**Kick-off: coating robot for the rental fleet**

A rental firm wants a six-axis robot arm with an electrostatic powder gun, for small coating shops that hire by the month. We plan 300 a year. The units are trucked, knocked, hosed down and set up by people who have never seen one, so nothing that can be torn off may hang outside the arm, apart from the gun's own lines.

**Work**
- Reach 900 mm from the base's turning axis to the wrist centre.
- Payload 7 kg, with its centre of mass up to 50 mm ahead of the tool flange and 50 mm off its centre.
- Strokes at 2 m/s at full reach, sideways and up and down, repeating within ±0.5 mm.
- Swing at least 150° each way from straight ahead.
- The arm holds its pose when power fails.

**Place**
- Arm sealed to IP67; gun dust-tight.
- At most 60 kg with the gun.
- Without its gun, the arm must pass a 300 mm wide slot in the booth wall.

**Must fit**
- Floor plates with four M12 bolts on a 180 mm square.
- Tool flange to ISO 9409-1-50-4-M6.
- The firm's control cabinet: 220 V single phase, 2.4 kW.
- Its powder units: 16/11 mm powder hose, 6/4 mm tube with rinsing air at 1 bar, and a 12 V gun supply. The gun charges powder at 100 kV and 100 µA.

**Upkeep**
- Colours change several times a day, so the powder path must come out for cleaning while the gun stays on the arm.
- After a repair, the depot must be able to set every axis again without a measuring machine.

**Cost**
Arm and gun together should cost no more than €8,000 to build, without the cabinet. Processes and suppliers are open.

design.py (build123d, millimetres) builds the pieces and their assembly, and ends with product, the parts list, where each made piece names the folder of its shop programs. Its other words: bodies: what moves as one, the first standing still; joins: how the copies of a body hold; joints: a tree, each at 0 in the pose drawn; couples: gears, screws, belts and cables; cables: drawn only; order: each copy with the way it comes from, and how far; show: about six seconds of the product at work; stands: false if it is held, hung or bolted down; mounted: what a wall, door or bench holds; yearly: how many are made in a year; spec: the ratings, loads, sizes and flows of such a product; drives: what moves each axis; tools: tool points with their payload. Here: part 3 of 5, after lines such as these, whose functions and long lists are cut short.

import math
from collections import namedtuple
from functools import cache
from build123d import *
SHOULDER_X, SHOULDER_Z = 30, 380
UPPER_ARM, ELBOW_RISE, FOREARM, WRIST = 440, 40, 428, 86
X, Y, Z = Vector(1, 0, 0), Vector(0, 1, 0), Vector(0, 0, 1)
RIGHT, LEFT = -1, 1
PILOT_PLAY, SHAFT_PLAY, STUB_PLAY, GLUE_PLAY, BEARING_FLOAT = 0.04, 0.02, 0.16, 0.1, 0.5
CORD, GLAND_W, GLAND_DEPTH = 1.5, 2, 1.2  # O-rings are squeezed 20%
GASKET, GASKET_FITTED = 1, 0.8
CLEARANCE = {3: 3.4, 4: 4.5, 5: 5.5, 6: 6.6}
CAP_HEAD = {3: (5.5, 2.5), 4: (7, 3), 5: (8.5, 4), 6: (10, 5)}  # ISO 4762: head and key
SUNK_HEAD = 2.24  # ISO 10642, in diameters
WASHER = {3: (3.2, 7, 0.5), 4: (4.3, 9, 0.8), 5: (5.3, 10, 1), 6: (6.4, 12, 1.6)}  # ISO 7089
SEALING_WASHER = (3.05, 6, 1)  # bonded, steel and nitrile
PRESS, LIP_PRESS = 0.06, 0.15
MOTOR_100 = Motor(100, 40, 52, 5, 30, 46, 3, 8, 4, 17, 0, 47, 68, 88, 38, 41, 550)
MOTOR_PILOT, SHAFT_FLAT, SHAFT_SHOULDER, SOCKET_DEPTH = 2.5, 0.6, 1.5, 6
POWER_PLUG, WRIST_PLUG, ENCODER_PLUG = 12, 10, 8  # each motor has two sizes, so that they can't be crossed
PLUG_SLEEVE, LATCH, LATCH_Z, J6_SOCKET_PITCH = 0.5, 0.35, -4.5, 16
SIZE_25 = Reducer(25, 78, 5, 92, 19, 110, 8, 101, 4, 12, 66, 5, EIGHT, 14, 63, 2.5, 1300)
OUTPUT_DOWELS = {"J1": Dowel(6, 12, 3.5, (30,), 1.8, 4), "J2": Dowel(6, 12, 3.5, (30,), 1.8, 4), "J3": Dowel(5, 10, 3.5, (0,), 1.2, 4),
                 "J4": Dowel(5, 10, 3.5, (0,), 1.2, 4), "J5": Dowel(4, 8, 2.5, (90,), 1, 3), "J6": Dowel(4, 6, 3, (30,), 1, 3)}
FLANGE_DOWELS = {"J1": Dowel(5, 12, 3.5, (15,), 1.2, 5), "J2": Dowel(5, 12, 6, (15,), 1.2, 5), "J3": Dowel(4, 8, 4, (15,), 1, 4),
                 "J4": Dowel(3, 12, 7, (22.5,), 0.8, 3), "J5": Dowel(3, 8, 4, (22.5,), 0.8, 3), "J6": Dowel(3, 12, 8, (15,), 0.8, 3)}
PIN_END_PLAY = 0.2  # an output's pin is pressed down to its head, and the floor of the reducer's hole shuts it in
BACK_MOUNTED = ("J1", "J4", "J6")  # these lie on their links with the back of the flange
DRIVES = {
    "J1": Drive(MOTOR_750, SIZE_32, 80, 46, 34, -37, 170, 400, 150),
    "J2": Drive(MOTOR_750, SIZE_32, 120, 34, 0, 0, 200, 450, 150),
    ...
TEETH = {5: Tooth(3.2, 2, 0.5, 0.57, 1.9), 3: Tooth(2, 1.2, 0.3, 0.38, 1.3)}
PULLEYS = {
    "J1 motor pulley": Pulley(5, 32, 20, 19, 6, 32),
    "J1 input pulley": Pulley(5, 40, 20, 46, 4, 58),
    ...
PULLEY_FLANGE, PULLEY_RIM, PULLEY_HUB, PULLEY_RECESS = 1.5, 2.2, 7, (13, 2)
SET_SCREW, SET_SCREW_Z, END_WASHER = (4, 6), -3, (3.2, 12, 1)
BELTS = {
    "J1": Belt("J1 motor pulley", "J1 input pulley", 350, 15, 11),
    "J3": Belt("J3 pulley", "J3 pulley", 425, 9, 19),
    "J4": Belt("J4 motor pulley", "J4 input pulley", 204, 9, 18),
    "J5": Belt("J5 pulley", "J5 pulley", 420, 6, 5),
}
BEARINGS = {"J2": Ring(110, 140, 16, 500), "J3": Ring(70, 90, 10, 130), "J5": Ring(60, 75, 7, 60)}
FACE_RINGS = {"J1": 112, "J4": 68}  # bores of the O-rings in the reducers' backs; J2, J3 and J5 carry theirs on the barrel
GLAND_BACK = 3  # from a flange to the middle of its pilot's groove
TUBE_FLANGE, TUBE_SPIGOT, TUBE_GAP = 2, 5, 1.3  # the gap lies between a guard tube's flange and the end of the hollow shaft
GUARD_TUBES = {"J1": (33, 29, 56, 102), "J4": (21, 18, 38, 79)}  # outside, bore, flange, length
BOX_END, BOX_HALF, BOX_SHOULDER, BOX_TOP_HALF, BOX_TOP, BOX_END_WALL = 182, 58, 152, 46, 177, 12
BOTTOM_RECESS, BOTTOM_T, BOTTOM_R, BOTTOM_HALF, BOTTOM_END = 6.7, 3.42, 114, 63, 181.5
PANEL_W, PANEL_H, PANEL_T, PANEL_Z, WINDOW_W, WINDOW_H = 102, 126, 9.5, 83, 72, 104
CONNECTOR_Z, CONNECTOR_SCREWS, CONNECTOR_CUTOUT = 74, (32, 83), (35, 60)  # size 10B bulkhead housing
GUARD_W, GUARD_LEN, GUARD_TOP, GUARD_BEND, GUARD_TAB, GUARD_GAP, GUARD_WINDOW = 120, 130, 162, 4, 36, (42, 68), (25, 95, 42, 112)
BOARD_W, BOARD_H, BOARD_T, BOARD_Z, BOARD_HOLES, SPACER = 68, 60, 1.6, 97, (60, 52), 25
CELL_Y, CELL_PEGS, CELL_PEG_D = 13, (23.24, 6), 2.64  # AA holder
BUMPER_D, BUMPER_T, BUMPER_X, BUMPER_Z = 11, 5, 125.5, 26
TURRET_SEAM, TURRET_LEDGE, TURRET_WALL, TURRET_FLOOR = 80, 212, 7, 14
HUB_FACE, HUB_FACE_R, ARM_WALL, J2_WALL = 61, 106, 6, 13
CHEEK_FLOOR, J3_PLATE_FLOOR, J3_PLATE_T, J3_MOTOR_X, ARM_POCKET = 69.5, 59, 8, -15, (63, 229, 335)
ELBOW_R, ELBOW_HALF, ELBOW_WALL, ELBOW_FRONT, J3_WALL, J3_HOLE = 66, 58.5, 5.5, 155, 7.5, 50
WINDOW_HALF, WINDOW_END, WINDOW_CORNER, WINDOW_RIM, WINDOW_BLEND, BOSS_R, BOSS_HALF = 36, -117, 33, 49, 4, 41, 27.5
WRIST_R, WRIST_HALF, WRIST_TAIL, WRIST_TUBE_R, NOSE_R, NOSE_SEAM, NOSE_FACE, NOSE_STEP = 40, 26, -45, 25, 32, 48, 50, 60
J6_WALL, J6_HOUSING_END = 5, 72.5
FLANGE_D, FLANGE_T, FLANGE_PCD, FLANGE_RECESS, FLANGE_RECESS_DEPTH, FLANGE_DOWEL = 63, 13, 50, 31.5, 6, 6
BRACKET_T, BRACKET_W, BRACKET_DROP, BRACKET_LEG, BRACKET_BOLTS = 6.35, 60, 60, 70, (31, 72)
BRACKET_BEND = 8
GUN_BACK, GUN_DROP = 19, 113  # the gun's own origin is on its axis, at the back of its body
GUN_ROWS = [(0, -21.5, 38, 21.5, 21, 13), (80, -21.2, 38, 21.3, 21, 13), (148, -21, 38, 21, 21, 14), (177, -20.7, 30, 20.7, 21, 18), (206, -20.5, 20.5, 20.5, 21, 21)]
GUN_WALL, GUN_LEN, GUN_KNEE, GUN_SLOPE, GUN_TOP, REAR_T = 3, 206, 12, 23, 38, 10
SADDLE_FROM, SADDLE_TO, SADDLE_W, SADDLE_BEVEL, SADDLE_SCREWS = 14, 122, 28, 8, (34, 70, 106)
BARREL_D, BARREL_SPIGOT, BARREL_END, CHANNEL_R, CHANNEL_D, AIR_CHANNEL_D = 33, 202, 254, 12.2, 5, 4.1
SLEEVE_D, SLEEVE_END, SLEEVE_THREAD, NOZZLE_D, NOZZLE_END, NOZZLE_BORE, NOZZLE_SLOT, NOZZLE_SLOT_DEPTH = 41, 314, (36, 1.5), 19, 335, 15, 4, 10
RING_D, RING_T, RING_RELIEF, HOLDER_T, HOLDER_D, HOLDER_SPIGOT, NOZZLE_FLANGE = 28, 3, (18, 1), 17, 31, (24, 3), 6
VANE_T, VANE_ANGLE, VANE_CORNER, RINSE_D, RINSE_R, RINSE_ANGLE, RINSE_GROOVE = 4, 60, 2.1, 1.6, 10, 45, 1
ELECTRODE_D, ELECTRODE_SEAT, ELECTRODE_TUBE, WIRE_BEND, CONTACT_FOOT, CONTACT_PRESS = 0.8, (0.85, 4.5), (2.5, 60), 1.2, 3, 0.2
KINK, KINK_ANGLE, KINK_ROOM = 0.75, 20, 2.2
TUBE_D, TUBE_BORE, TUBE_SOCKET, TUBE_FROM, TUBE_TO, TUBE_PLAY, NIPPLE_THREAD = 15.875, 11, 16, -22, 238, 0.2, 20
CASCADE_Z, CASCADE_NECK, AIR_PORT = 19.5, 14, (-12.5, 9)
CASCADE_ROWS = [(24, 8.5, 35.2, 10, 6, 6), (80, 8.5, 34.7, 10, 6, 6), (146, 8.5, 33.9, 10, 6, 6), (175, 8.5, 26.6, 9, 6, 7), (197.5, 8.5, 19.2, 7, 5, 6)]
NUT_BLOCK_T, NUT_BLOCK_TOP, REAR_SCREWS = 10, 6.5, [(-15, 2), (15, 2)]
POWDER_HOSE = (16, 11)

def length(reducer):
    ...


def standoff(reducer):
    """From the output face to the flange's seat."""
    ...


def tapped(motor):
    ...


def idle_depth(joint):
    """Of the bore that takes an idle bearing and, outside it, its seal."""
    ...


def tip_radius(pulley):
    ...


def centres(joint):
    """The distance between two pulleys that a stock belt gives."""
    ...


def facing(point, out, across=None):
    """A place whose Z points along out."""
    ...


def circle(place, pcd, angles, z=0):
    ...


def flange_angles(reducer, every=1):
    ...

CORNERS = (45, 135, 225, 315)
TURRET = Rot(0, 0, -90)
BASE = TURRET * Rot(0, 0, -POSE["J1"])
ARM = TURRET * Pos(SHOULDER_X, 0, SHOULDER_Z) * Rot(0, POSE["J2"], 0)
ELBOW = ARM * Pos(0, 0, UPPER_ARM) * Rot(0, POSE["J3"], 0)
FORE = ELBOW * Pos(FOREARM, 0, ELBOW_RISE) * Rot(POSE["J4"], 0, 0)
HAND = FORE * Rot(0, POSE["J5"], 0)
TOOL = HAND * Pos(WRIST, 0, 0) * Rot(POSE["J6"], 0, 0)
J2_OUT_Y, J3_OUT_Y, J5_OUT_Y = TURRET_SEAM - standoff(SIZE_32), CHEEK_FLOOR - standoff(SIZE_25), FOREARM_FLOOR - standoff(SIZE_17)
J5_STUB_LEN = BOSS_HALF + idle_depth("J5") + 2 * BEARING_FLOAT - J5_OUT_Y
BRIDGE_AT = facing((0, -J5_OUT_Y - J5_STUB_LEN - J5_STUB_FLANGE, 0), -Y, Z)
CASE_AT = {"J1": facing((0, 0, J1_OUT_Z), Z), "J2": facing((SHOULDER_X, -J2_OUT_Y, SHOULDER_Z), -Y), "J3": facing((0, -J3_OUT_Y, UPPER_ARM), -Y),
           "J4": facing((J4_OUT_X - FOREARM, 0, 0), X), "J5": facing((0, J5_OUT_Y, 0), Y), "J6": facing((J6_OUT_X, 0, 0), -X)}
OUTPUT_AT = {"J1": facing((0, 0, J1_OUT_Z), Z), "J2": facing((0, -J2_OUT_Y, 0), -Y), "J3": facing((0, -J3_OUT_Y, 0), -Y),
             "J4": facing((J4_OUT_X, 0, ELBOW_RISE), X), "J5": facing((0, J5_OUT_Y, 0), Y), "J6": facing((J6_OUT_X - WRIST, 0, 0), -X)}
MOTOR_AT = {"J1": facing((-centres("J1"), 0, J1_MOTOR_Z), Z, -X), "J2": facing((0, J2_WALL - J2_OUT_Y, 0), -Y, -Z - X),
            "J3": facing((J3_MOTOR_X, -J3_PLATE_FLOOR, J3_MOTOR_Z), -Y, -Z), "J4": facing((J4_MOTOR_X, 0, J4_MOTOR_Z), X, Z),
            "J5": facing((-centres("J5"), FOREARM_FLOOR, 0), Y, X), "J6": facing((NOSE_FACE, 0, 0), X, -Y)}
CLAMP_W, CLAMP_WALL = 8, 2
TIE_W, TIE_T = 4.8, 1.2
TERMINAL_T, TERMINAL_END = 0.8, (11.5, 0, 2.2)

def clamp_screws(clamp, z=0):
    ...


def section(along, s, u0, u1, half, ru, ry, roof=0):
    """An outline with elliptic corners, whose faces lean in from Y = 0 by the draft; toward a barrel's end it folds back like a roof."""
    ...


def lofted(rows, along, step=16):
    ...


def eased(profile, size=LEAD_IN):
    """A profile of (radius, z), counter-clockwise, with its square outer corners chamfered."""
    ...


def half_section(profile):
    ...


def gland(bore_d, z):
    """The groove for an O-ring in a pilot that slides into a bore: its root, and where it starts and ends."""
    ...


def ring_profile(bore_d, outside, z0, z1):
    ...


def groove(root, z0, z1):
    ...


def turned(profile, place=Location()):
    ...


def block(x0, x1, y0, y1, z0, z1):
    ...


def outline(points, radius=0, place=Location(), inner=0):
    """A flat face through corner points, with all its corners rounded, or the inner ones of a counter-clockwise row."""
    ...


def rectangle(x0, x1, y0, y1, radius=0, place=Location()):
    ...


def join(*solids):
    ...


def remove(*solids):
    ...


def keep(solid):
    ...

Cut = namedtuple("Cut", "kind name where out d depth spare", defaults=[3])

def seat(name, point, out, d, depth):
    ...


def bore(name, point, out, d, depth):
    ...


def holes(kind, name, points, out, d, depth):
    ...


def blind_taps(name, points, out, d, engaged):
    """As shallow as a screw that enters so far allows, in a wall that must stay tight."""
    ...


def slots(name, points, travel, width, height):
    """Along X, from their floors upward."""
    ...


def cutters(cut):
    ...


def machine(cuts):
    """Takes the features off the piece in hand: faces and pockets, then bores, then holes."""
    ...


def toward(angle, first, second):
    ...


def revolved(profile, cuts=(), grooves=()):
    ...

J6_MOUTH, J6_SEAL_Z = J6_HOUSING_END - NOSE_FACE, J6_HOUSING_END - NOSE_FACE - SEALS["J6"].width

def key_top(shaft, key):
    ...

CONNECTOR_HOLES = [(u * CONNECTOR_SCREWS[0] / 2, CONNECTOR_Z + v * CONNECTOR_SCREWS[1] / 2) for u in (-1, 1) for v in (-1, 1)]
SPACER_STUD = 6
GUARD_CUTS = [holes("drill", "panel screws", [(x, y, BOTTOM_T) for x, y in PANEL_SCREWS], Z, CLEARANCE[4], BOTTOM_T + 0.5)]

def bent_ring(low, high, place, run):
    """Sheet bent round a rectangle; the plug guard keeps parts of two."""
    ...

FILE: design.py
def make_plug_guard():
    """Bent from one sheet: a roof and two sides, on tabs under the panel's screws; z = 0 is the panel's face."""
    low, high, bend = PANEL_Z - PANEL_H / 2, PANEL_Z + PANEL_H / 2, GUARD_BEND + BOTTOM_T
    side, across, (near, far, sill, head) = facing((-GUARD_W, 0, 0), X, Z), X * (2 * GUARD_W), GUARD_WINDOW
    with BuildPart() as guard:
        join(bent_ring(0, 4 * bend, facing((0, high, 0), -Y), Y * (low - 5 - high)))
        remove(block(-GUARD_W, GUARD_W, low - 10, high + 1, bend, 5 * bend), block(-GUARD_TAB, GUARD_TAB, low - 10, high + 1, -1, bend + 1),
               block(-GUARD_W, GUARD_W, *GUARD_GAP, -1, bend + 1))
        join(bent_ring(low - 20, GUARD_TOP, Pos(0, 0, bend), Z * (GUARD_LEN - bend)))
        keep(Solid.extrude(rectangle(-20, GUARD_LEN, -GUARD_TOP - 20, -low, 10, side), across))
        remove(Solid.extrude(rectangle(near, far, -head, -sill, 8, side), across))
        machine(GUARD_CUTS)
    return guard.part


def make_encoder_board():
    with BuildPart() as board:
        with BuildSketch():
            RectangleRounded(BOARD_W, BOARD_H, 2)
            with GridLocations(*BOARD_HOLES, 2, 2):
                Circle(1.6, mode=Mode.SUBTRACT)
            with Locations(*((s * CELL_PEGS[0], CELL_Y - s * CELL_PEGS[1]) for s in (1, -1))):
                Circle(CELL_PEG_D / 2, mode=Mode.SUBTRACT)
        extrude(amount=BOARD_T)
    return board.part


def make_gun_bracket():
    """Bent from one strip, round at both ends; the origin is the middle of the tool flange."""
    r, t, low = BRACKET_W / 2, BRACKET_T, -BRACKET_DROP
    with BuildPart() as bracket:
        with BuildSketch(Plane.XZ) as side:
            Polygon((0, 0), (0, low), (BRACKET_LEG, low), (BRACKET_LEG, low + t), (t, low + t), (t, 0), align=None)
            fillet(side.vertices().sort_by_distance((t, low + t, 0))[0], BRACKET_BEND)
            fillet(side.vertices().sort_by_distance((0, low, 0))[0], BRACKET_BEND + t)
        extrude(amount=r, both=True)
        with BuildSketch(Plane.YZ):
            Circle(r)
        extrude(amount=t)
        with BuildSketch(Plane.XY.offset(low)):
            with Locations((BRACKET_LEG, 0)):
                Circle(r)
        extrude(amount=t)
        machine(BRACKET_CUTS)
    return bracket.part


BRACKET_CUTS = [holes("drill", "flange screws", circle(facing((BRACKET_T, 0, 0), X), FLANGE_PCD, CORNERS), X, CLEARANCE[6], BRACKET_T + 1),
                holes("ream", "dowels", circle(facing((BRACKET_T, 0, 0), X), FLANGE_PCD, (90, 270)), X, FLANGE_DOWEL - 0.03, BRACKET_T + 2),
                holes("drill", "gun bolts", [(x, 0, -BRACKET_DROP) for x in BRACKET_BOLTS], -Z, CLEARANCE[6], BRACKET_T + 1)]


# ================================================================ gun
SADDLE_H = GUN_DROP - BRACKET_DROP - GUN_TOP
SADDLE_SEAT, GUN_BOSS_D, GUN_BOSS_H, GUN_PILOT = 12, 8, 10, 2.8
SADDLE_SCREW = (4, 10, 7, 2.6)  # ISO 1207: thread, length, head; of plastic, so that no metal points at the cascade
INSERT_D, INSERT_PITCH, INSERT_LEN, INSERT_HOLE = 10, 1.25, 8, 9  # self-tapping; the bracket bears on its face
CHEVRON = GUN_SLOPE / (GUN_TOP - GUN_KNEE)
REAR_KNEE, REAR_SPIGOT, REAR_LEAN = GUN_KNEE + 3, 3, math.atan(CHEVRON)
BODY_KNEE = GUN_KNEE - GASKET_FITTED * math.tan(REAR_LEAN / 2)
GUN_ROOM, GUN_ROOM_TAPER = 19.1, math.tan(math.radians(0.55))
ALONG_GUN = facing((0, 0, 0), X, Z)


def behind(x, knee):
    """All that lies behind an upright face which leans forward above its knee."""
    return Solid.extrude(outline([(-60, -45), (x, -45), (x, knee), (x + (65 - knee) * CHEVRON, 65), (-60, 65)], 0, facing((0, 45, 0), -Y)), Y * -90)


@cache
def gun_skin():
    return lofted(GUN_ROWS, "X", 10)


def gun_room_row(x, high=GUN_TOP - GUN_WALL, ry=11):
    return x, x * GUN_ROOM_TAPER - GUN_ROOM, high, GUN_ROOM - x * GUN_ROOM_TAPER, 18, ry


@cache
def gun_room():
    """Open to the rear and tapering forward, to the barrel's seat."""
    top = GUN_TOP - GUN_WALL + 0.8
    rows = [gun_room_row(*row) for row in ((-1, top, 11), (80, top - 0.8, 11), (146, top - 1.6, 11.5), (175, 27, 15), (BARREL_SPIGOT - 4, 19.5, 17))]
    with BuildPart() as room:
        join(lofted(rows, "X", 10))
        join(Solid.make_cylinder(BARREL_D / 2, 12, Plane((GUN_LEN - 10, 0, 0), z_dir=X)))
    return room.part


def gun_bosses(d=GUN_BOSS_D, root=1.5):
    return [turned(ring_profile(0, d, -root, GUN_BOSS_H), Pos(x, 0, GUN_TOP)) for x in SADDLE_SCREWS]


def gun_pilots():
    return gun_bosses(GUN_PILOT, -0.5)


# The holes are blind: the roof stays closed over the cascade.
GUN_BODY_CUTS = [blind_taps("saddle screws", [(x, 0, GUN_TOP + GUN_BOSS_H) for x in SADDLE_SCREWS], Z, SADDLE_SCREW[0], SADDLE_SCREW[1] + GUN_BOSS_H - SADDLE_SEAT)]


@cache
def make_gun_body():
    with BuildPart() as body:
        join(gun_skin())
        remove(behind(GASKET_FITTED, BODY_KNEE))
        join(*gun_bosses())
        remove(gun_room())
        machine(GUN_BODY_CUTS)
    return body.part


def gun_rims():
    """The body's two rear faces, upright below the knee and leaning above it, less a strip under the saddle."""
    rims = make_gun_body().faces().filter_by(GeomType.PLANE).filter_by(lambda f: f.normal_at().X < -0.5 and f.center().X < GUN_SLOPE + 1)
    return [split(rim, Plane.XY.offset(GUN_TOP - 0.7), Keep.BOTTOM, mode=Mode.PRIVATE).face() for rim in rims.sort_by(Axis.Z)]


def make_gun_gasket():
    with BuildPart() as gasket:
        for rim in gun_rims():
            extrude(rim, GASKET, dir=rim.normal_at())
        for edge in gun_rims()[0].edges().group_by(Axis.Z)[-1]:
            join(Solid.revolve(Face.extrude(edge, -X * GASKET), math.degrees(REAR_LEAN), Axis((GASKET_FITTED, 0, BODY_KNEE), Y)))
    return gasket.part

def rear_outline(x):
    _, low, high, half, ru, ry = GUN_ROWS[0]
    return Face(section("X", x, low, high, half, ru, ry))


def room_outline(x, play):
    """The lower part of the body's room, as the nut block and the rear piece's spigot fill it."""
    _, low, high, half, ru, ry = gun_room_row(x)
    return split(Face(section("X", x, low + play, high, half - play, ru - play, ry - play)), Plane.XY.offset(NUT_BLOCK_TOP), Keep.BOTTOM, mode=Mode.PRIVATE).face()


NUT_BLOCK_END = REAR_SPIGOT + NUT_BLOCK_T
NUT_BLOCK_CUTS = [bore("powder tube", (NUT_BLOCK_END, 0, 0), X, TUBE_SOCKET + 0.5, NUT_BLOCK_T + 0.5),
                  holes("drill", "rear screws", [(NUT_BLOCK_END, y, z) for y, z in REAR_SCREWS], X, 2.3, NUT_BLOCK_T + 0.5)]


def make_gun_nut_block():
    with BuildPart() as nut:
        extrude(room_outline(NUT_BLOCK_END, GLUE_PLAY / 2), NUT_BLOCK_T, dir=-X)
        machine(NUT_BLOCK_CUTS)
    return nut.part


# The spigot centres the rear piece and lands on the nut block when the gasket is squeezed.
REAR_CUTS = [holes("tap", "hose nipple", [(-REAR_T, 0, 0)], -X, NIPPLE_THREAD, REAR_T + REAR_SPIGOT + 2),
             holes("drill", "cascade", [(GUN_SLOPE, 0, CASCADE_Z)], X, CASCADE_NECK, GUN_SLOPE + REAR_T + 0.5),
             holes("drill", "rear screws", [(-REAR_T, y, z) for y, z in REAR_SCREWS], -X, 3.1, REAR_T + REAR_SPIGOT + 0.5),
             holes("tap", "air nipple", [(-REAR_T, *AIR_PORT)], -X, 5, REAR_T + REAR_SPIGOT + 2)]


def rear_spigot():
    return room_outline(REAR_SPIGOT, 0.15)


def make_gun_rear_piece():
    with BuildPart() as rear:
        extrude(rear_outline(-REAR_T), REAR_T + GUN_SLOPE + 1, dir=X)
        keep(behind(0, GUN_KNEE))
        remove(behind(-REAR_T, REAR_KNEE))
        extrude(rear_spigot(), REAR_SPIGOT, dir=-X)
        machine(REAR_CUTS)
    return rear.part


SADDLE_OUTLINE = (SADDLE_FROM, SADDLE_TO, -SADDLE_W / 2, SADDLE_W / 2, 5.5)
SADDLE_CUTS = [holes("spot", "inserts", [(x + GUN_BACK, 0, SADDLE_H - INSERT_LEN - 1) for x in BRACKET_BOLTS], Z, INSERT_HOLE, INSERT_LEN + 1.5),
               holes("drill", "body screws", [(x, 0, SADDLE_H) for x in SADDLE_SCREWS], Z, CLEARANCE[SADDLE_SCREW[0]], SADDLE_H + 0.5),
               holes("spot", "screw seats", [(x, 0, SADDLE_SEAT) for x in SADDLE_SCREWS], Z, 7.5, SADDLE_H),
               holes("spot", "sockets for the bosses", [(x, 0, GUN_BOSS_H) for x in SADDLE_SCREWS], -Z, GUN_BOSS_D + 0.5, GUN_BOSS_H + 0.5)]


def make_gun_saddle():
    with BuildPart() as saddle:
        extrude(rectangle(*SADDLE_OUTLINE), SADDLE_H - SADDLE_BEVEL)
        extrude(saddle.faces().sort_by(Axis.Z)[-1], SADDLE_BEVEL, taper=30)
        machine(SADDLE_CUTS)
    return saddle.part


# The gun's round pieces have their z along the gun, from the back of its body.
# Under the seam between body and sleeve the barrel has a collar, which the sleeve's skirt laps.
SEAM_COLLAR_D, SEAM_COLLAR_END, THREAD_FROM = 37.8, GUN_LEN + 4, GUN_LEN + 6.5
THREAD_END, HOLDER_AT, SLEEVE_BORE = THREAD_FROM + 15, BARREL_END + RING_T, SLEEVE_THREAD[0] - SLEEVE_THREAD[1]
NOZZLE_AT, SLEEVE_SHOULDER = HOLDER_AT + HOLDER_T, HOLDER_AT + HOLDER_T + NOZZLE_FLANGE
# The powder tube lies loose between a shoulder in the barrel and one in the hose nipple, with an O-ring at each end; ahead of it the way widens evenly.
BARREL = [(TUBE_SOCKET / 2 + 0.6, BARREL_SPIGOT - 4), (BARREL_D / 2 - GLUE_PLAY - 0.5, BARREL_SPIGOT - 4), (BARREL_D / 2 - GLUE_PLAY, BARREL_SPIGOT - 3.5), (BARREL_D / 2 - GLUE_PLAY, GUN_LEN), (SEAM_COLLAR_D / 2, GUN_LEN),
          (SEAM_COLLAR_D / 2, SEAM_COLLAR_END - 1), (SLEEVE_THREAD[0] / 2, SEAM_COLLAR_END),
          (SLEEVE_THREAD[0] / 2, THREAD_END - 1.5), (BARREL_D / 2, THREAD_END), (BARREL_D / 2, BARREL_END - 0.5), (BARREL_D / 2 - 0.5, BARREL_END), (NOZZLE_BORE / 2, BARREL_END),
          (TUBE_BORE / 2, TUBE_TO), (TUBE_SOCKET / 2, TUBE_TO), (TUBE_SOCKET / 2, BARREL_SPIGOT - 2.5)]
BARREL_CUTS = [holes("drill", name, [(x, 0, BARREL_END)], Z, d, BARREL_END - BARREL_SPIGOT + 5) for name, x, d in (("resistor", CHANNEL_R, CHANNEL_D), ("rinsing air", -CHANNEL_R, AIR_CHANNEL_D))]
SLEEVE = [(SEAM_COLLAR_D / 2 + 0.1, GUN_LEN + 0.3), (SLEEVE_D / 2 - 0.5, GUN_LEN + 0.3), (SLEEVE_D / 2, GUN_LEN + 0.8), (SLEEVE_D / 2, 268), (20.2, 278), (19.4, 287), (17.8, 296), (15.4, 305),
          (12.5, SLEEVE_END - 1), (11.6, SLEEVE_END), (NOZZLE_D / 2 + 0.25, SLEEVE_END), (NOZZLE_D / 2 + 0.25, SLEEVE_SHOULDER), (SLEEVE_BORE / 2, SLEEVE_SHOULDER), (SLEEVE_BORE / 2, THREAD_END + 2), (SLEEVE_THREAD[0] / 2, THREAD_END + 2),
          (SLEEVE_THREAD[0] / 2, THREAD_FROM + 1.5), (SEAM_COLLAR_D / 2 + 0.1, THREAD_FROM + 0.5)]
NOZZLE_TIP = NOZZLE_END - 9
SPIGOT_R, SPIGOT_END = HOLDER_SPIGOT[0] / 2, NOZZLE_AT + HOLDER_SPIGOT[1]
NOZZLE = [(NOZZLE_BORE / 2, SPIGOT_END + 0.2), (SPIGOT_R, SPIGOT_END + 0.2), (SPIGOT_R, NOZZLE_AT), (HOLDER_D / 2, NOZZLE_AT), (HOLDER_D / 2, SLEEVE_SHOULDER), (NOZZLE_D / 2, SLEEVE_SHOULDER), (NOZZLE_D / 2, NOZZLE_END - 5), (8.6, NOZZLE_END - 2.6),
          (6.6, NOZZLE_END - 0.8), (4, NOZZLE_END), (0, NOZZLE_END), (0, NOZZLE_TIP + NOZZLE_BORE / 2 / math.tan(math.radians(59))), (NOZZLE_BORE / 2, NOZZLE_TIP)]
# The holder is a ring with one thin vane across it, which meets the powder with a knife edge.
# The rinsing air runs round in a groove under the contact ring, and with the contact wire through a slanting hole in the vane to the ceramic tube.
HOLDER = [(0, HOLDER_AT), (RING_D / 2, HOLDER_AT), (RING_D / 2, BARREL_END + 0.4), (RING_D / 2 + 0.4, BARREL_END), (HOLDER_D / 2, BARREL_END), (HOLDER_D / 2, NOZZLE_AT),
          (SPIGOT_R + 0.04, NOZZLE_AT), (SPIGOT_R + 0.04, SPIGOT_END - 0.5), (SPIGOT_R - 0.46, SPIGOT_END), (0, SPIGOT_END)]
RINSE_SLOPE = math.tan(math.radians(RINSE_ANGLE))
RINSE_JOIN, ELECTRODE_TUBE_AT = HOLDER_AT + RINSE_R / RINSE_SLOPE, SPIGOT_END - 7
RINSE_WAY = Vector(RINSE_R, 0, HOLDER_AT - RINSE_JOIN)
VANE_EDGE, VANE_LAND, VANE_BEVEL = 9, 0.2, 2.3  # the length and width of the edge, and the radius of the cone that each flank runs out in
# The electrode is pushed into its seat from the front, past the slanting hole; the ceramic tube follows, and shuts its kink in.
# The contact wire slides down the slanting hole from behind, onto the electrode.
SEAT_AT = RINSE_JOIN - 0.3
ELECTRODE_FROM, ELECTRODE_TO, CONTACT_Z = SEAT_AT - ELECTRODE_SEAT[1], NOZZLE_END - 1, HOLDER_AT + ELECTRODE_D / 2 - CONTACT_PRESS
KINK_END, KINK_HALF = ELECTRODE_TUBE_AT + 1, KINK / math.tan(math.radians(KINK_ANGLE))
ELECTRODE_PATH = [Vector(x, 0, z) for x, z in ((0, ELECTRODE_TO), (0, KINK_END), (-KINK, KINK_END - KINK_HALF), (0, KINK_END - 2 * KINK_HALF), (0, ELECTRODE_FROM))]
CONTACT_R, CONTACT_TIP = (RINSE_JOIN - CONTACT_Z) * RINSE_SLOPE, ELECTRODE_D / 2 * (1 + math.cos(math.radians(RINSE_ANGLE)))
CONTACT_PATH = [Vector(CONTACT_TIP, 0, RINSE_JOIN - CONTACT_TIP / RINSE_SLOPE), Vector(CONTACT_R, 0, CONTACT_Z), Vector(CONTACT_R, CONTACT_FOOT, CONTACT_Z)]
HOLDER_CUTS = [holes("spot", "ceramic tube", [(0, 0, ELECTRODE_TUBE_AT)], Z, ELECTRODE_TUBE[0] - 0.1, SPIGOT_END - ELECTRODE_TUBE_AT + 0.5),
               holes("drill", "electrode way", [(0, 0, ELECTRODE_TUBE_AT)], Z, KINK_ROOM, ELECTRODE_TUBE_AT - SEAT_AT),
               holes("drill", "slanting hole", [(RINSE_R, 0, HOLDER_AT)], RINSE_WAY.normalized(), RINSE_D, round(RINSE_WAY.length + 0.3, 1)),
               holes("drill", "electrode seat", [(0, 0, SEAT_AT)], Z, *ELECTRODE_SEAT)]
# The relief behind the ring leads the rinsing air round to its hole, whichever way the nozzle is turned.
RING_BACK = BARREL_END + RING_RELIEF[1]
CONTACT_RING = [*ring_profile(NOZZLE_BORE, RING_RELIEF[0], BARREL_END, RING_BACK)[:3], *ring_profile(NOZZLE_BORE, RING_D + 0.08, RING_BACK, HOLDER_AT)[1:]]
CONTACT_RING_CUTS = [holes("drill", "air hole", [(-RINSE_R - 0.2, 0, HOLDER_AT)], Z, 2, RING_T + 0.5)]
POWDER_TUBE = [(TUBE_BORE / 2, TUBE_FROM), (TUBE_D / 2 - 0.4, TUBE_FROM), (TUBE_D / 2, TUBE_FROM + 0.4), (TUBE_D / 2, TUBE_TO - 0.4), (TUBE_D / 2 - 0.4, TUBE_TO), (TUBE_BORE / 2, TUBE_TO)]
TUBE_RINGS = {"rear": TUBE_FROM + 5, "front": TUBE_TO - 5}
NIPPLE_D, NIPPLE_NUT, NIPPLE_END, NIPPLE_FRONT = 22, TUBE_FROM - 7, TUBE_FROM - 30, REAR_SPIGOT - 1
BARB_D, BARB_NECK, NIPPLE_RELIEF = 13, (11.6, NIPPLE_END + 8, NIPPLE_NUT), (NIPPLE_THREAD - 1.4, -REAR_T, 2 - REAR_T)
HOSE_NIPPLE = [(4.75, NIPPLE_END), (POWDER_HOSE[1] / 2, NIPPLE_END), (BARB_D / 2, NIPPLE_END + 6), (BARB_D / 2, NIPPLE_NUT), (NIPPLE_D / 2 - 1, NIPPLE_NUT),
               (NIPPLE_D / 2, NIPPLE_NUT + 1), (NIPPLE_D / 2, -REAR_T), (NIPPLE_THREAD / 2, -REAR_T), (NIPPLE_THREAD / 2, NIPPLE_FRONT - 0.6), (NIPPLE_THREAD / 2 - 0.6, NIPPLE_FRONT),
               (TUBE_SOCKET / 2 + 0.5, NIPPLE_FRONT), (TUBE_SOCKET / 2, NIPPLE_FRONT - 1.5), (TUBE_SOCKET / 2, TUBE_FROM - TUBE_PLAY), (4.75, TUBE_FROM - TUBE_PLAY)]


def make_gun_barrel():
    return revolved(BARREL, BARREL_CUTS)


def make_gun_sleeve():
    return revolved(SLEEVE)


def make_nozzle():
    with BuildPart() as nozzle:
        revolve(half_section(NOZZLE), Axis.Z)
        remove(block(-NOZZLE_D, NOZZLE_D, -NOZZLE_SLOT / 2, NOZZLE_SLOT / 2, NOZZLE_END - NOZZLE_SLOT_DEPTH, NOZZLE_END + 1))
    return nozzle.part


def holder_windows():
    with BuildSketch(Plane.XY.offset(SPIGOT_END + 0.3)) as windows:
        Circle(NOZZLE_BORE / 2)
        Rectangle(2 * NOZZLE_BORE, VANE_T, mode=Mode.SUBTRACT)
        fillet(windows.vertices(), VANE_CORNER)
    return Cut("pocket", "powder ways", list(windows.sketch.faces()), -Z, 0, SPIGOT_END - HOLDER_AT + 0.6)


def vane_bevel(side):
    """One flank of the knife edge."""
    slope = math.tan(math.radians(VANE_ANGLE / 2))
    flanks = [slots("flank", [(0, side * (VANE_LAND / 2 + VANE_BEVEL), HOLDER_AT + (VANE_BEVEL - r) / slope)], VANE_EDGE, 2 * r, 0).where[0] for r in (VANE_BEVEL + 0.2, 0.2)]
    return Solid.make_loft([face.outer_wire() for face in flanks], True)


def make_electrode_holder():
    with BuildPart() as holder:
        revolve(half_section(HOLDER), Axis.Z)
        machine([holder_windows(), *HOLDER_CUTS])
        remove(turned(ring_profile(2 * RINSE_R - RINSE_D, 2 * RINSE_R + RINSE_D, HOLDER_AT - 1, HOLDER_AT + RINSE_GROOVE)))
        remove(vane_bevel(RIGHT), vane_bevel(LEFT))
    return holder.part


def make_contact_ring():
    return revolved(CONTACT_RING, CONTACT_RING_CUTS)


def make_powder_tube():
    return revolved(POWDER_TUBE, grooves=[gland(TUBE_SOCKET, z) for z in TUBE_RINGS.values()])


def make_hose_nipple():
    return revolved(HOSE_NIPPLE, grooves=[BARB_NECK, NIPPLE_RELIEF])


def bent_wire(points):
    with BuildPart() as wire:
        with BuildLine() as path:
            FilletPolyline(*points, radius=WIRE_BEND)
        with BuildSketch(Plane(points[0], z_dir=points[1] - points[0])):
            Circle(ELECTRODE_D / 2)
        sweep(path=path.wire())
    return wire.part


def make_electrode():
    return bent_wire(ELECTRODE_PATH)


def make_electrode_contact():
    """Its foot stands proud of the air groove; the contact ring presses on it, and so its tip on the electrode."""
    return bent_wire(CONTACT_PATH)


# ================================================================ bought units
def latched(m):
    return m.frame == 40


def plug_sizes(m):
    return WRIST_PLUG if latched(m) else POWER_PLUG, ENCODER_PLUG


def socket_places(m):
    """The power and the encoder socket: on the encoder's cap, or on stator and brake of the motor that lies in the wrist."""
    if m is MOTOR_100:
        return [facing((m.frame / 2 - 1, 0, -m.socket - z), X, -Z) for z in (0, J6_SOCKET_PITCH)]
    return [facing((m.cap_d / 2 + 1, y, -m.socket), X, -Z) for y in (8.5, -8.5)]


def sockets(m):
    catch = lambda r: [(r, LATCH_Z - 1.2), (r + LATCH, LATCH_Z - 1.2), (r + LATCH, LATCH_Z), (r, LATCH_Z)] * latched(m)
    return [turned([(0, -SOCKET_DEPTH - 1), (d / 2, -SOCKET_DEPTH - 1), *catch(d / 2), (d / 2, 3), (0, 3)], place) for d, place in zip(plug_sizes(m), socket_places(m))]


def socket_flat(m):
    return block(m.frame / 2 - 1, m.frame, -10, 10, -m.brake - 1, 9 - m.socket)


@cache
def make_stator(m):
    """Flange, pilot, end shields and wound stator."""
    journal, gap = m.shaft / 2 + 0.55, 0.27 * m.frame + 0.4
    with BuildPart() as stator:
        revolve(half_section(eased([(journal, -m.stator), (m.frame / 2 - 0.3, -m.stator), (m.frame / 2 - 0.3, 0), (m.pilot / 2 - PILOT_PLAY / 2, 0), (m.pilot / 2 - PILOT_PLAY / 2, MOTOR_PILOT),
                                    (journal, MOTOR_PILOT), (journal, -m.flange - 3), (gap, -m.flange - 3), (gap, 7 - m.stator), (journal, 7 - m.stator)])), Axis.Z)
        with BuildSketch():
            Rectangle(m.frame, m.frame)
            Circle(m.corner / 2, mode=Mode.INTERSECT)
            Circle(m.frame / 2 - 2, mode=Mode.SUBTRACT)
            with PolarLocations(m.pcd / 2, 4, 45):
                Circle((m.screw if tapped(m) else CLEARANCE[m.screw]) / 2, mode=Mode.SUBTRACT)
        extrude(amount=-m.flange)
        if m is MOTOR_100:
            remove(socket_flat(m), sockets(m)[0])
    return stator.part


def shaft_end(d, key, z0, z1, play):
    """A shaft end with its key or flat; with negative play, the bore that takes it."""
    with BuildPart() as end:
        join(turned(ring_profile(0, d - max(play, 0), z0, z1)))
        if key:
            join(block(0, key_top(d, key) - 0.2 * (play > 0), (max(play, 0) - key) / 2, (key - max(play, 0)) / 2, z0, z1))
        else:
            remove(block(-d, SHAFT_FLAT - d / 2 - 0.03 * (play < 0), -d, d, z0 - 1, z1 + 1))
    return end.part.solid()


def end_screw(m):
    return {19: 6, 14: 5, 8: 3}[m.shaft]


@cache
def make_rotor(m):
    """Shaft, magnets, brake disc and code disc."""
    journal, shoulder, magnet, disc = m.shaft / 2 + 0.5, m.shaft / 2 + SHAFT_SHOULDER, 0.27 * m.frame, (-m.stator - m.brake) / 2
    with BuildPart() as rotor:
        revolve(half_section([(0, 8 - m.cap), (m.cap_d / 5, 8 - m.cap), (m.cap_d / 5, 9 - m.cap), (3, 9 - m.cap), (3, -m.brake), (journal, -m.brake), (journal, disc - 1), (magnet - 1, disc - 1),
                              (magnet - 1, disc + 1), (journal, disc + 1), (journal, 8 - m.stator), (magnet, 8 - m.stator), (magnet, -m.flange - 4), (journal, -m.flange - 4),
                              (journal, MOTOR_PILOT + 0.3), (shoulder, MOTOR_PILOT + 0.3), (shoulder, m.shoulder), (0, m.shoulder)]), Axis.Z)
        join(shaft_end(m.shaft, m.key, m.shoulder, m.reach, SHAFT_PLAY))
        remove(turned(ring_profile(0, end_screw(m), m.reach - 2.4 * end_screw(m), m.reach + 1)))
    return rotor.part


@cache
def make_brake(m):
    journal, disc, room = m.shaft / 2 + 0.7, (-m.stator - m.brake) / 2, 0.27 * m.frame - 0.4
    with BuildPart() as brake:
        revolve(half_section(eased([(journal, -m.brake), (m.frame / 2 - 0.3, -m.brake), (m.frame / 2 - 0.3, -m.stator), (journal, -m.stator),
                                    (journal, disc + 1.2), (room, disc + 1.2), (room, disc - 1.2), (journal, disc - 1.2)])), Axis.Z)
        if m is MOTOR_100:
            remove(socket_flat(m), sockets(m)[1])
    return brake.part


@cache
def make_encoder(m):
    room = m.cap_d / 5 + 2
    with BuildPart() as cap:
        revolve(half_section(eased([(0, -m.cap), (m.cap_d / 2, -m.cap), (m.cap_d / 2, -m.brake), (room, -m.brake), (room, 6 - m.cap), (0, 6 - m.cap)], 1)), Axis.Z)
        if m is not MOTOR_100:
            join(block(room + 1, m.cap_d / 2 + 1, -16, 16, -m.socket - 7.5, 7.5 - m.socket))
            remove(*sockets(m))
    return cap.part


def cup_end(r):
    return length(r) - (1 + r.size / 8 if r.size > 17 else 2.5)


def race(r, grow=0):
    """The crossed rollers' square section, standing on its corner."""
    x, z, s = r.out_d / 2, r.out_len + r.roller + 1, r.roller + grow
    return [(x - s, z), (x, z - s), (x + s, z), (x, z + s)]


def flange_grip(r):
    return r.flange_t - 3 if r is SIZE_25 else r.flange_t


def dowel_places(joint, output):
    """The dowels' free ends, seen from the reducer's output face; Z runs toward the pressed end."""
    dowel, r = (OUTPUT_DOWELS if output else FLANGE_DOWELS)[joint], DRIVES[joint].reducer
    flipped = output or joint in BACK_MOUNTED
    face = 0 if output else length(r) if flipped else standoff(r)
    return [Rot(0, 0, a) * Pos((r.out_pcd if output else r.pcd) / 2, 0, face) * Rot(180 * flipped, 0, 0) * Pos(0, 0, -dowel.out) for a in dowel.angles]


def dowel_seats(joint, output):
    dowel = (OUTPUT_DOWELS if output else FLANGE_DOWELS)[joint]
    if output:
        return [tool for point in circle(Location(), DRIVES[joint].reducer.out_pcd, dowel.angles) for tool in cutters(seat("pin", point, -Z, dowel.d, dowel.out + PIN_END_PLAY))]
    return [turned(ring_profile(0, dowel.shank - SHAFT_PLAY, 0, dowel.length), place) for place in dowel_places(joint, output)]


@cache
def make_circular_spline(joint):
    """The reducer's case: outer race, toothed ring, flange and input cover."""
    d = DRIVES[joint]
    r, hole = d.reducer, (MOTOR_100.pilot if joint == "J6" else d.shaft + 0.1 + (d.stub > 0)) / 2
    barrel_r, flange_r, out_r, teeth, end = (r.barrel_d - PILOT_PLAY) / 2, (r.flange_d - PILOT_PLAY) / 2, r.out_d / 2 + 0.1, cup_end(r) - r.cup_d / 6, length(r)
    with BuildPart() as case:
        revolve(half_section(eased([(out_r, r.out_len), (barrel_r, r.out_len), (barrel_r, standoff(r)), (flange_r, standoff(r)), (flange_r, end), (hole, end), (hole, cup_end(r) + 0.7),
                                    (r.cup_d / 2 + 0.1, cup_end(r) + 0.7), (r.cup_d / 2 + 0.1, teeth), (out_r, teeth)])), Axis.Z)
        remove(turned(race(r)), *dowel_seats(joint, False))
        if joint in FACE_RINGS:
            remove(turned(ring_profile(FACE_RINGS[joint] + CORD - GLAND_W, FACE_RINGS[joint] + CORD + GLAND_W, end - GLAND_DEPTH, end + 1)))
        elif joint != "J6":
            remove(groove(*gland(r.barrel_d, standoff(r) - GLAND_BACK)))
        machine([holes("drill", "flange screws", circle(Pos(0, 0, end), r.pcd, flange_angles(r)), Z, CLEARANCE[r.screw], r.flange_t + 0.1)]
                + [holes("spot", "screw seats", circle(Pos(0, 0, standoff(r) + flange_grip(r)), r.pcd, flange_angles(r)), Z, CAP_HEAD[r.screw][0] + 0.5, 6)] * (flange_grip(r) < r.flange_t))
    return case.part


@cache
def make_crossed_rollers(r):
    return revolved(race(r, -0.03))


@cache
def make_flexspline(joint):
    """The output ring with the inner race, and the thin toothed cup."""
    d = DRIVES[joint]
    r, hole, out_r = d.reducer, d.shaft / 2 + 0.05 + 0.5 * (d.stub > 0), (d.reducer.out_d - PILOT_PLAY) / 2
    with BuildPart() as output:
        revolve(half_section(eased([(hole, 0), (out_r, 0), (out_r, r.out_t), (r.cup_d / 2, r.out_t), (r.cup_d / 2, cup_end(r)), (r.cup_d / 2 - 0.8, cup_end(r)),
                                    (r.cup_d / 2 - 0.8, r.out_t + 0.8), (hole, r.out_t + 0.8)])), Axis.Z)
        remove(turned(race(r)), *dowel_seats(joint, True))
        remove(*(turned(ring_profile(0, r.out_screw, -1, r.out_t - 1.5), Pos(p)) for p in circle(Location(), r.out_pcd, r.out_angles)))
    return output.part


WAVE_WEB = {"J2": 5, "J6": 3}


def wave_web(joint):
    """Where a direct motor's shaft ends, and where the screw that holds the wave generator on it bears."""
    d = DRIVES[joint]
    end = d.motor.reach - J2_WALL if joint == "J2" else length(d.reducer) + J6_WALL - d.motor.reach
    return end, end + WAVE_WEB[joint] * (1 if joint == "J2" else -1)


def driven_start(joint):
    """The back of the flange of a reducer's pulley, which looks the other way than the motor's."""
    d, p = DRIVES[joint], PULLEYS[BELTS[joint].driven]
    if d.stub < 0:
        return d.stub + p.length + 0.5
    return length(d.reducer) + d.stub + (-PULLEY_HUB if p.hub else PULLEY_RECESS[1] + 0.5)


@cache
def make_wave_generator(joint):
    """The cam with its thin ball bearing, on a hollow shaft, a stub or a hub; the cam is drawn round."""
    d = DRIVES[joint]
    r, m, driven = d.reducer, d.motor, PULLEYS[BELTS[joint].driven] if joint in BELTS else None
    cam, top, low = r.cup_d / 2 - 0.85, cup_end(r) - 0.3, cup_end(r) - r.cup_d / 7
    shaft = d.shaft / 2 + 0.5 if d.stub > 0 else (d.shaft - SHAFT_PLAY) / 2
    start, end = d.stub if d.stub < 0 else 2, top + 1 if joint == "J6" else length(r) - (TUBE_GAP if joint in GUARD_TUBES else 0.3)
    with BuildPart() as wave:
        revolve(half_section([(d.bore / 2, start), (shaft, start), (shaft, low), (cam, low), (cam, top), (shaft, top), (shaft, end), (d.bore / 2, end)]), Axis.Z)
        if d.stub > 0 and driven.hub:
            join(shaft_end(d.shaft, driven.key, end, length(r) + d.stub, SHAFT_PLAY))
        elif d.stub > 0:
            shoulder, tip = driven_start(joint) - driven.length + PULLEY_RECESS[1], length(r) + d.stub
            join(turned(ring_profile(0, 2 * shaft, end, shoulder)), turned(ring_profile(0, d.shaft + 2 * SHAFT_SHOULDER, length(r) + 0.3, shoulder)), shaft_end(d.shaft, driven.key, shoulder, tip, SHAFT_PLAY))
            remove(turned(ring_profile(0, end_screw(m), tip - 2.4 * end_screw(m), tip + 1)))
        elif d.stub < 0:
            half = (driven.key - SHAFT_PLAY) / 2
            join(block(shaft - 1, key_top(d.shaft, driven.key) - 0.2, -half, half, start + 1, driven_start(joint) + PULLEY_HUB - 1))
        else:
            floor, head = wave_web(joint)
            near, far = (start - 1, end + 1) if joint == "J2" else (end + 1, start - 1)
            remove(shaft_end(m.shaft, m.key, min(near, floor), max(near, floor), -1))
            remove(turned(ring_profile(0, CLEARANCE[end_screw(m)], start - 1, end + 1)), turned(ring_profile(0, CAP_HEAD[end_screw(m)][0] + 2, min(head, far), max(head, far))))
    return wave.part


def make_belt(joint):
    """From the motor's pulley at the origin to the reducer's on X; its teeth are left out."""
    belt = BELTS[joint]
    a, b = (tip_radius(PULLEYS[name]) + 0.02 for name in belt[:2])
    far = centres(joint)

    def loop(grow):
        lean = math.acos((a - b) / far)
        p, q = (Vector(x + (r + grow) * math.cos(lean), (r + grow) * math.sin(lean)) for x, r in ((0, a), (far, b)))
        p2, q2 = Vector(p.X, -p.Y), Vector(q.X, -q.Y)
        return Wire([Edge.make_three_point_arc(p, (-a - grow, 0), p2), Edge.make_line(p2, q2), Edge.make_three_point_arc(q2, (far + b + grow, 0), q), Edge.make_line(q, p)])

    with BuildPart() as band:
        extrude(Face(loop(TEETH[PULLEYS[belt.driver].pitch].back), [loop(0)]), belt.width, dir=Z)
    return band.part


def raceway(b, play=0):
    """Where the balls run in the inner ring, from one face to the other."""
    r, deep = b.bore / 2 + 0.15 * (b.outside - b.bore) + play, 0.05 * (b.outside - b.bore)
    return [(r, 0.25 * b.width), (r - deep, 0.42 * b.width), (r - deep, 0.58 * b.width), (r, 0.75 * b.width)]


def make_inner_ring(b):
    race = raceway(b)
    return revolved(eased([(b.bore / 2, 0), (race[0][0], 0), *race, (race[0][0], b.width), (b.bore / 2, b.width)]))


def make_outer_ring(b):
    """With the balls and seals, which stand back from both faces."""
    balls, land, r = raceway(b, 0.03), b.bore / 2 + 0.35 * (b.outside - b.bore), b.outside / 2
    return revolved(eased([(balls[0][0], 0.4), (land, 0.4), (land, 0), (r, 0), (r, b.width), (land, b.width), (land, b.width - 0.4), (balls[0][0], b.width - 0.4), *balls[::-1]]))


def make_lip_seal(s, play=0):
    """Closed toward z = 0; the lip is drawn a little into its shaft."""
    r, lip, w = s.outside / 2 + play / 2, s.bore / 2 - LIP_PRESS, s.width
    return revolved([(lip + 1, 0), (r - 0.5, 0), (r, 0.5), (r, w), (r - 1.2, w), (r - 1.2, 1.3), (lip + 1.8, 1.3), (lip + 1.2, 0.8 * w), (lip, 0.8 * w), (lip, 0.6 * w)])


@cache
def make_o_ring(bore_d):
    with BuildPart() as ring:
        Torus((bore_d + CORD) / 2, CORD / 2)
    return ring.part


@cache
def make_washer(d):
    return revolved(ring_profile(*WASHER[d][:2], 0, WASHER[d][2]))


@cache
def make_end_washer():
    return revolved(ring_profile(*END_WASHER[:2], 0, END_WASHER[2]))


@cache
def make_sealing_washer():
    return revolved(ring_profile(*SEALING_WASHER[:2], 0, SEALING_WASHER[2]))


def hexagon(flats, z0, z1):
    return Solid.extrude(outline([(flats / math.sqrt(3) * math.cos(k * math.pi / 3), flats / math.sqrt(3) * math.sin(k * math.pi / 3)) for k in range(6)], 0, Pos(0, 0, z0)), Z * (z1 - z0))


def shank(d, long):
    return [(0, -long), (0.38 * d, -long), (d / 2, 0.12 * d - long), (d / 2, 0)]


@cache
def make_screw(standard, d, long):
    with BuildPart() as screw:
        if standard == "ISO4762":
            head, key = CAP_HEAD[d]
            revolve(half_section([*shank(d, long), (head / 2, 0), (head / 2, 0.9 * d), (0.45 * head, d), (0, d)]), Axis.Z)
            remove(hexagon(key, 0.45 * d, d + 1))
        elif standard == "ISO7380":
            revolve(half_section([*shank(d, long), (0.95 * d, 0), (0.95 * d, 0.08 * d), (0.86 * d, 0.22 * d), (0.39 * d, 0.55 * d), (0, 0.55 * d)]), Axis.Z)
            remove(hexagon(0.625 * d, 0.2 * d, d))
        elif standard == "ISO4017":
            revolve(half_section([*shank(d, long), (0, 0)]), Axis.Z)
            join(hexagon(10, 0, 4))
        elif standard == "ISO10642":
            revolve(half_section([*shank(d, long)[:3], (d / 2, (1 - SUNK_HEAD) * d / 2), (SUNK_HEAD * d / 2, 0), (0, 0)]), Axis.Z)
            remove(hexagon(2 * d / 3, -0.44 * d, 1))
        elif standard == "ISO4026":
            revolve(half_section([*shank(d, long), (0, 0)]), Axis.Z)
            remove(hexagon(d / 2, -0.39 * long, 1))
        else:
            revolve(half_section([(0, -long), (0.1 * d, -long), (d / 2, 0.8 * d - long), (d / 2, 0), (0.94 * d, 0), (0.94 * d, 0.48 * d), (0.64 * d, 0.83 * d), (0, 0.83 * d)]), Axis.Z)
            remove(block(-0.45 * d, 0.45 * d, -0.4, 0.4, 0.3 * d, d), block(-0.4, 0.4, -0.45 * d, 0.45 * d, 0.3 * d, d))
    return screw.part


PLUG_LEN, ANGLE_PLUG_RISE, ANGLE_PLUG_REACH = {12: 18, 10: 15, 8: 13}, 7.5, 10


@cache
def make_plug(d, angled=False):
    """A keyed round plug with a screw lock."""
    with BuildPart() as plug:
        revolve(half_section([*shank(d, SOCKET_DEPTH), (0.58 * d, 0), (0.58 * d, 5), (0.5 * d, 5), (0.45 * d, 13 if angled else PLUG_LEN[d]), (0, 13 if angled else PLUG_LEN[d])]), Axis.Z)
        if angled:
            join(Solid.make_cylinder(0.35 * d, ANGLE_PLUG_REACH, Plane((0, 0, ANGLE_PLUG_RISE + 0.5), z_dir=X)))
    return plug.part


@cache
def make_push_pull_plug(d):
    """A keyed round plug whose slit collet latches in the socket; a pull on the sleeve frees it."""
    r, sleeve, end = d / 2 - SHAFT_PLAY, d / 2 + PLUG_SLEEVE, PLUG_LEN[d]
    with BuildPart() as plug:
        revolve(half_section([(0, 0), (r - 0.5, 0), (r - 0.5, -SOCKET_DEPTH), (r - 0.1, -SOCKET_DEPTH), (r, LATCH_Z - 1.1), (r + LATCH, LATCH_Z - 0.2), (r + LATCH, LATCH_Z), (r, LATCH_Z),
                              (r, 0), (sleeve, 0), (sleeve, end - 1), (r - 0.5, end), (0, end)]), Axis.Z)
        remove(block(-d, d, -0.5, 0.5, -SOCKET_DEPTH, 0), block(-0.5, 0.5, -d, d, -SOCKET_DEPTH, 0))
        join(turned(ring_profile(0, d - 2, -SOCKET_DEPTH, 0)))
    return plug.part


CONNECTOR_FLANGE, CONNECTOR_H, HOOD_H = 5, 29, 70


def make_bulkhead_socket():
    with BuildPart() as socket:
        extrude(rectangle(-21.5, 21.5, -46.5, 46.5, 4), CONNECTOR_FLANGE)
        extrude(rectangle(-21.5, 21.5, -36.5, 36.5, 4), CONNECTOR_H)
        extrude(rectangle(-17, 17, -29, 29, 2), -12)
        join(*(block(s * 21.5, s * 23.5, 20, 50, 16, 26) for s in (1, -1)), block(-23.5, 23.5, 47, 50, 22, 26))
        machine([holes("drill", "screws", [(x, y - CONNECTOR_Z, CONNECTOR_FLANGE) for x, y in CONNECTOR_HOLES], Z, CLEARANCE[4], 6)])
    return socket.part


def make_connector_hood():
    with BuildPart() as hood:
        extrude(rectangle(-21.5, 21.5, -36.5, 36.5, 4, Pos(0, 0, CONNECTOR_H)), HOOD_H, taper=1)
        fillet(hood.faces().sort_by(Axis.Z)[-1].edges(), 2.5)
        join(hexagon(32, CONNECTOR_H + HOOD_H, CONNECTOR_H + HOOD_H + 8), turned(eased(ring_profile(0, 28, CONNECTOR_H + HOOD_H + 8, CONNECTOR_H + HOOD_H + 24), 3)))
    return hood.part


def make_encoder_socket():
    """With the trunk's plug on it."""
    with BuildPart() as socket:
        revolve(half_section([*shank(12, PANEL_T), (6, 7), (7.5, 7), (7.5, 18), (7, 19), (7, 38), (4.5, 46), (0, 46)]), Axis.Z)
        join(hexagon(14, 0, 4))
    return socket.part


@cache
def make_ring_terminal(d=4):
    x, _, z = TERMINAL_END
    with BuildPart() as terminal:
        revolve(half_section(ring_profile(d + 0.3, 2 * d, 0, TERMINAL_T)), Axis.Z)
        join(block(d - 1, d + 3, -1.8, 1.8, 0, TERMINAL_T), Solid.make_cylinder(z - 0.1, x - 5, Plane((d + 1, 0, z), z_dir=X)))
    return terminal.part

def make_cable_tie(tie):
    """Taut round a motor's body and the bundles that lie on it; the head lies before the first bundle."""
    body = DRIVES[tie.joint].motor.frame / 2 - 0.3
    starts = [start for start, _ in tie.bundles[1:]] + [tie.bundles[0][0] + 360]
    at = lambda r, angle: toward(angle, X, Y) * r

    def loop(grow):
        r, top, arcs = body + grow, body + grow + tie.height, []
        lean = math.degrees(math.acos(r / top))
        for (start, end), following in zip(tie.bundles, starts):
            arcs += [(top, start, end)] + [(r, end + lean, following - lean)] * (following - end > 2 * lean)
        return Wire([edge for (size, a, b), after in zip(arcs, arcs[1:] + arcs[:1])
                     for edge in (Edge.make_three_point_arc(at(size, a), at(size, (a + b) / 2), at(size, b)), Edge.make_line(at(size, b), at(*after[:2])))])

    with BuildPart() as band:
        extrude(Face(loop(TIE_T), [loop(0)]), TIE_W / 2, dir=Z, both=True)
        join(block(body + TIE_T / 2, body + 4.5, -3, 3, -3.5, 3.5).moved(Rot(0, 0, (tie.bundles[-1][1] + starts[-1]) / 2)))
    return band.part


def make_bumper():
    return revolved([*shank(4, 6), (BUMPER_D / 2, 0), (BUMPER_D / 2 - 0.5, BUMPER_T - 1), (BUMPER_D / 2 - 1.5, BUMPER_T), (0, BUMPER_T)])


def make_spacer():
    with BuildPart() as spacer:
        revolve(half_section([*shank(3, SPACER_STUD), (0, 0)]), Axis.Z)
        join(hexagon(5.5, 0, SPACER))
        remove(turned(ring_profile(0, 3, SPACER - 8, SPACER + 1)))
    return spacer.part


def make_harness_clamp(clamp):
    half, top, ear = clamp.width / 2, clamp.lift + clamp.height, clamp_screws(clamp)[1].position.X
    with BuildPart() as body:
        with BuildSketch():
            SlotCenterToCenter(2 * ear, CLAMP_W)
            with Locations(*clamp_screws(clamp)):
                Circle(CLEARANCE[3] / 2, mode=Mode.SUBTRACT)
        extrude(amount=CLAMP_WALL)
        extrude(rectangle(-half - CLAMP_WALL, half + CLAMP_WALL, 0, top + CLAMP_WALL, 1, Plane.XZ.location), CLAMP_W / 2, both=True)
        extrude(rectangle(-half, half, clamp.lift, top, 1.5, Plane.XZ.location), CLAMP_W, both=True, mode=Mode.SUBTRACT)
    return body.part


@cache
def make_dowel(d=FLANGE_DOWEL, long=12):
    return revolved([(0, 0), (0.4 * d, 0), (d / 2, 0.1 * d), (d / 2, long - 0.1 * d), (0.4 * d, long), (0, long)])


@cache
def make_diamond_pin(dowel):
    """Its head is relieved to two lands, which bear along Y."""
    r, land, shank = (dowel.d - SHAFT_PLAY) / 2, dowel.land / 2, dowel.shank / 2
    with BuildPart() as pin:
        revolve(half_section([(0, 0), (0.8 * r, 0), (r, 0.2 * r), (r, dowel.out), (shank, dowel.out), (shank, dowel.length - 0.2 * shank), (0.8 * shank, dowel.length), (0, dowel.length)]), Axis.Z)
        with BuildSketch():
            Circle(dowel.d)
            Polygon((0.75 * r, 0), (land, r + 0.1), (-land, r + 0.1), (-0.75 * r, 0), (-land, -r - 0.1), (land, -r - 0.1), align=None, mode=Mode.SUBTRACT)
        extrude(amount=dowel.out, mode=Mode.SUBTRACT)
    return pin.part


def make_insert():
    return revolved([(3, -INSERT_LEN), (INSERT_HOLE / 2 - 0.1, -INSERT_LEN), (INSERT_D / 2, INSERT_PITCH - INSERT_LEN), (INSERT_D / 2, 0), (3, 0)])


@cache
def make_saddle_screw():
    d, long, head, high = SADDLE_SCREW
    with BuildPart() as screw:
        revolve(half_section([*shank(d, long), (head / 2, 0), (head / 2 - 0.2, high), (0, high)]), Axis.Z)
        remove(block(-head, head, -0.15 * d, 0.15 * d, high / 2, high + 1))
    return screw.part


# The multiplier ends where the resistor starts. That slants down to the barrel's channel, and all of it lies in the potting.
CASCADE_FROM, RESISTOR_D, RESISTOR_LEN, RESISTOR_END, RESISTOR_SLANT, LEAD_D, PIN_D, PIN_LEN = -12, 4, 68, 193, 7, 0.6, 2, 9


def high_voltage_path():
    """Resistor, lead and sprung pin, which bears on the contact ring."""
    start = Pos(CHANNEL_R, 0, RESISTOR_END)
    lead = [(0, RESISTOR_END - 1), (LEAD_D / 2, RESISTOR_END - 1), (LEAD_D / 2, RING_BACK - PIN_LEN), (PIN_D / 2, RING_BACK - PIN_LEN), (PIN_D / 2, RING_BACK), (0, RING_BACK)]
    return [turned(ring_profile(0, RESISTOR_D, -RESISTOR_LEN, 0), start * Rot(0, -RESISTOR_SLANT, 0) * Pos(RESISTOR_D / 4, 0, 0)), turned(lead, Pos(CHANNEL_R, 0, 0))]


def make_cascade():
    """Potted in one piece from the socket to the pin. Its back lies against the body's roof and its stem in the barrel's channel, both in insulating grease."""
    neck = (CASCADE_NECK - GLUE_PLAY) / 2
    with BuildPart() as cascade:
        join(lofted(CASCADE_ROWS, "X", 10).moved(ALONG_GUN.inverse()))
        join(turned([(0, CASCADE_FROM + 7), (6, CASCADE_FROM + 7), (6, CASCADE_FROM), (neck, CASCADE_FROM), (neck, CASCADE_ROWS[0][0] + 1), (0, CASCADE_ROWS[0][0] + 1)], Pos(CASCADE_Z, 0, 0)))
        join(turned(eased(ring_profile(0, CHANNEL_D - GLUE_PLAY, CASCADE_ROWS[-1][0] - 1, BARREL_END - 1)), Pos(CHANNEL_R, 0, 0)))
        remove(*high_voltage_path())
    return cascade.part


def make_resistor():
    with BuildPart() as resistor:
        join(*high_voltage_path())
    return resistor.part


def make_electrode_tube():
    return revolved(ring_profile(RINSE_D, ELECTRODE_TUBE[0], ELECTRODE_TUBE_AT, ELECTRODE_TUBE_AT + ELECTRODE_TUBE[1]))


AIR_BARB = 18


def make_air_nipple():
    return revolved([(0.9, -AIR_BARB), (1.4, -AIR_BARB), (1.6, 3 - AIR_BARB), (1.6, -8), (2.5, -8), (2.5, 0), (3.5, 0), (3.5, 4), (2.4, 4), (2.4, 17), (2, 20), (0.9, 20)])


# ================================================================ where everything sits
FRAMES = {"base": BASE, "turret": TURRET, "upper arm": ARM, "elbow": ELBOW, "forearm": FORE, "wrist": HAND, "tool": TOOL}
# For each joint: the links that carry the reducer's flange, its output, and the motor.
CARRIERS = {"J1": ("turret", "base", "base"), "J2": ("turret", "upper arm", "upper arm"), "J3": ("upper arm", "elbow", "upper arm"),
            "J4": ("forearm", "elbow", "elbow"), "J5": ("forearm", "wrist", "forearm"), "J6": ("wrist", "tool", "wrist")}
CASE = {j: FRAMES[CARRIERS[j][0]] * CASE_AT[j] for j in DRIVES}
OUTPUT = {j: FRAMES[CARRIERS[j][1]] * OUTPUT_AT[j] for j in DRIVES}
MOTOR = {j: FRAMES[CARRIERS[j][2]] * MOTOR_AT[j] for j in DRIVES}
FLIP = Rot(180, 0, 0)


def way(place, vector):
    return (place * Pos(vector)).position - place.position


WAVE = {j: facing(CASE[j].position, way(CASE[j], Z), way(MOTOR[j], X)) for j in DRIVES}
DRIVER = {j: MOTOR[j] * Pos(0, 0, belt.start) for j, belt in BELTS.items()}
DRIVEN = {j: WAVE[j] * Pos(0, 0, driven_start(j)) * FLIP for j in BELTS}
PANEL = BASE * facing((-BOX_END - GASKET_FITTED, 0, 0), -X, -Y)
CONNECTOR = PANEL * Pos(0, CONNECTOR_Z, PANEL_T)
BOARD = PANEL * Pos(0, BOARD_Z, -SPACER) * Rot(0, 180, 0)
BOTTOM = BASE * Pos(0, 0, BOTTOM_RECESS - GASKET_FITTED - BOTTOM_T)
J2_STUB = TURRET * facing((SHOULDER_X, TURRET_SEAM, SHOULDER_Z), Y)
J3_STUB = ARM * facing((0, CHEEK_FLOOR, UPPER_ARM), Y)
J5_STUB_AT = HAND * facing((0, -J5_OUT_Y, 0), -Y)
BRIDGE = HAND * BRIDGE_AT
IDLE = {"J2": ARM * facing((0, HUB_FACE - idle_depth("J2"), 0), Y), "J3": ELBOW * facing((0, ELBOW_HALF - idle_depth("J3"), 0), Y),
        "J5": J5_STUB_AT * Pos(0, 0, J5_STUB_LEN - BEARINGS["J5"].width)}
SEAL = {**{j: OUTPUT[j] * Pos(0, 0, DRIVES[j].reducer.out_len - 1) for j in ("J1", "J2", "J3", "J4")},
        "J5": FORE * facing((0, BOSS_HALF, 0), Y), "J6": HAND * facing((NOSE_FACE + J6_SEAL_Z, 0, 0), X)}
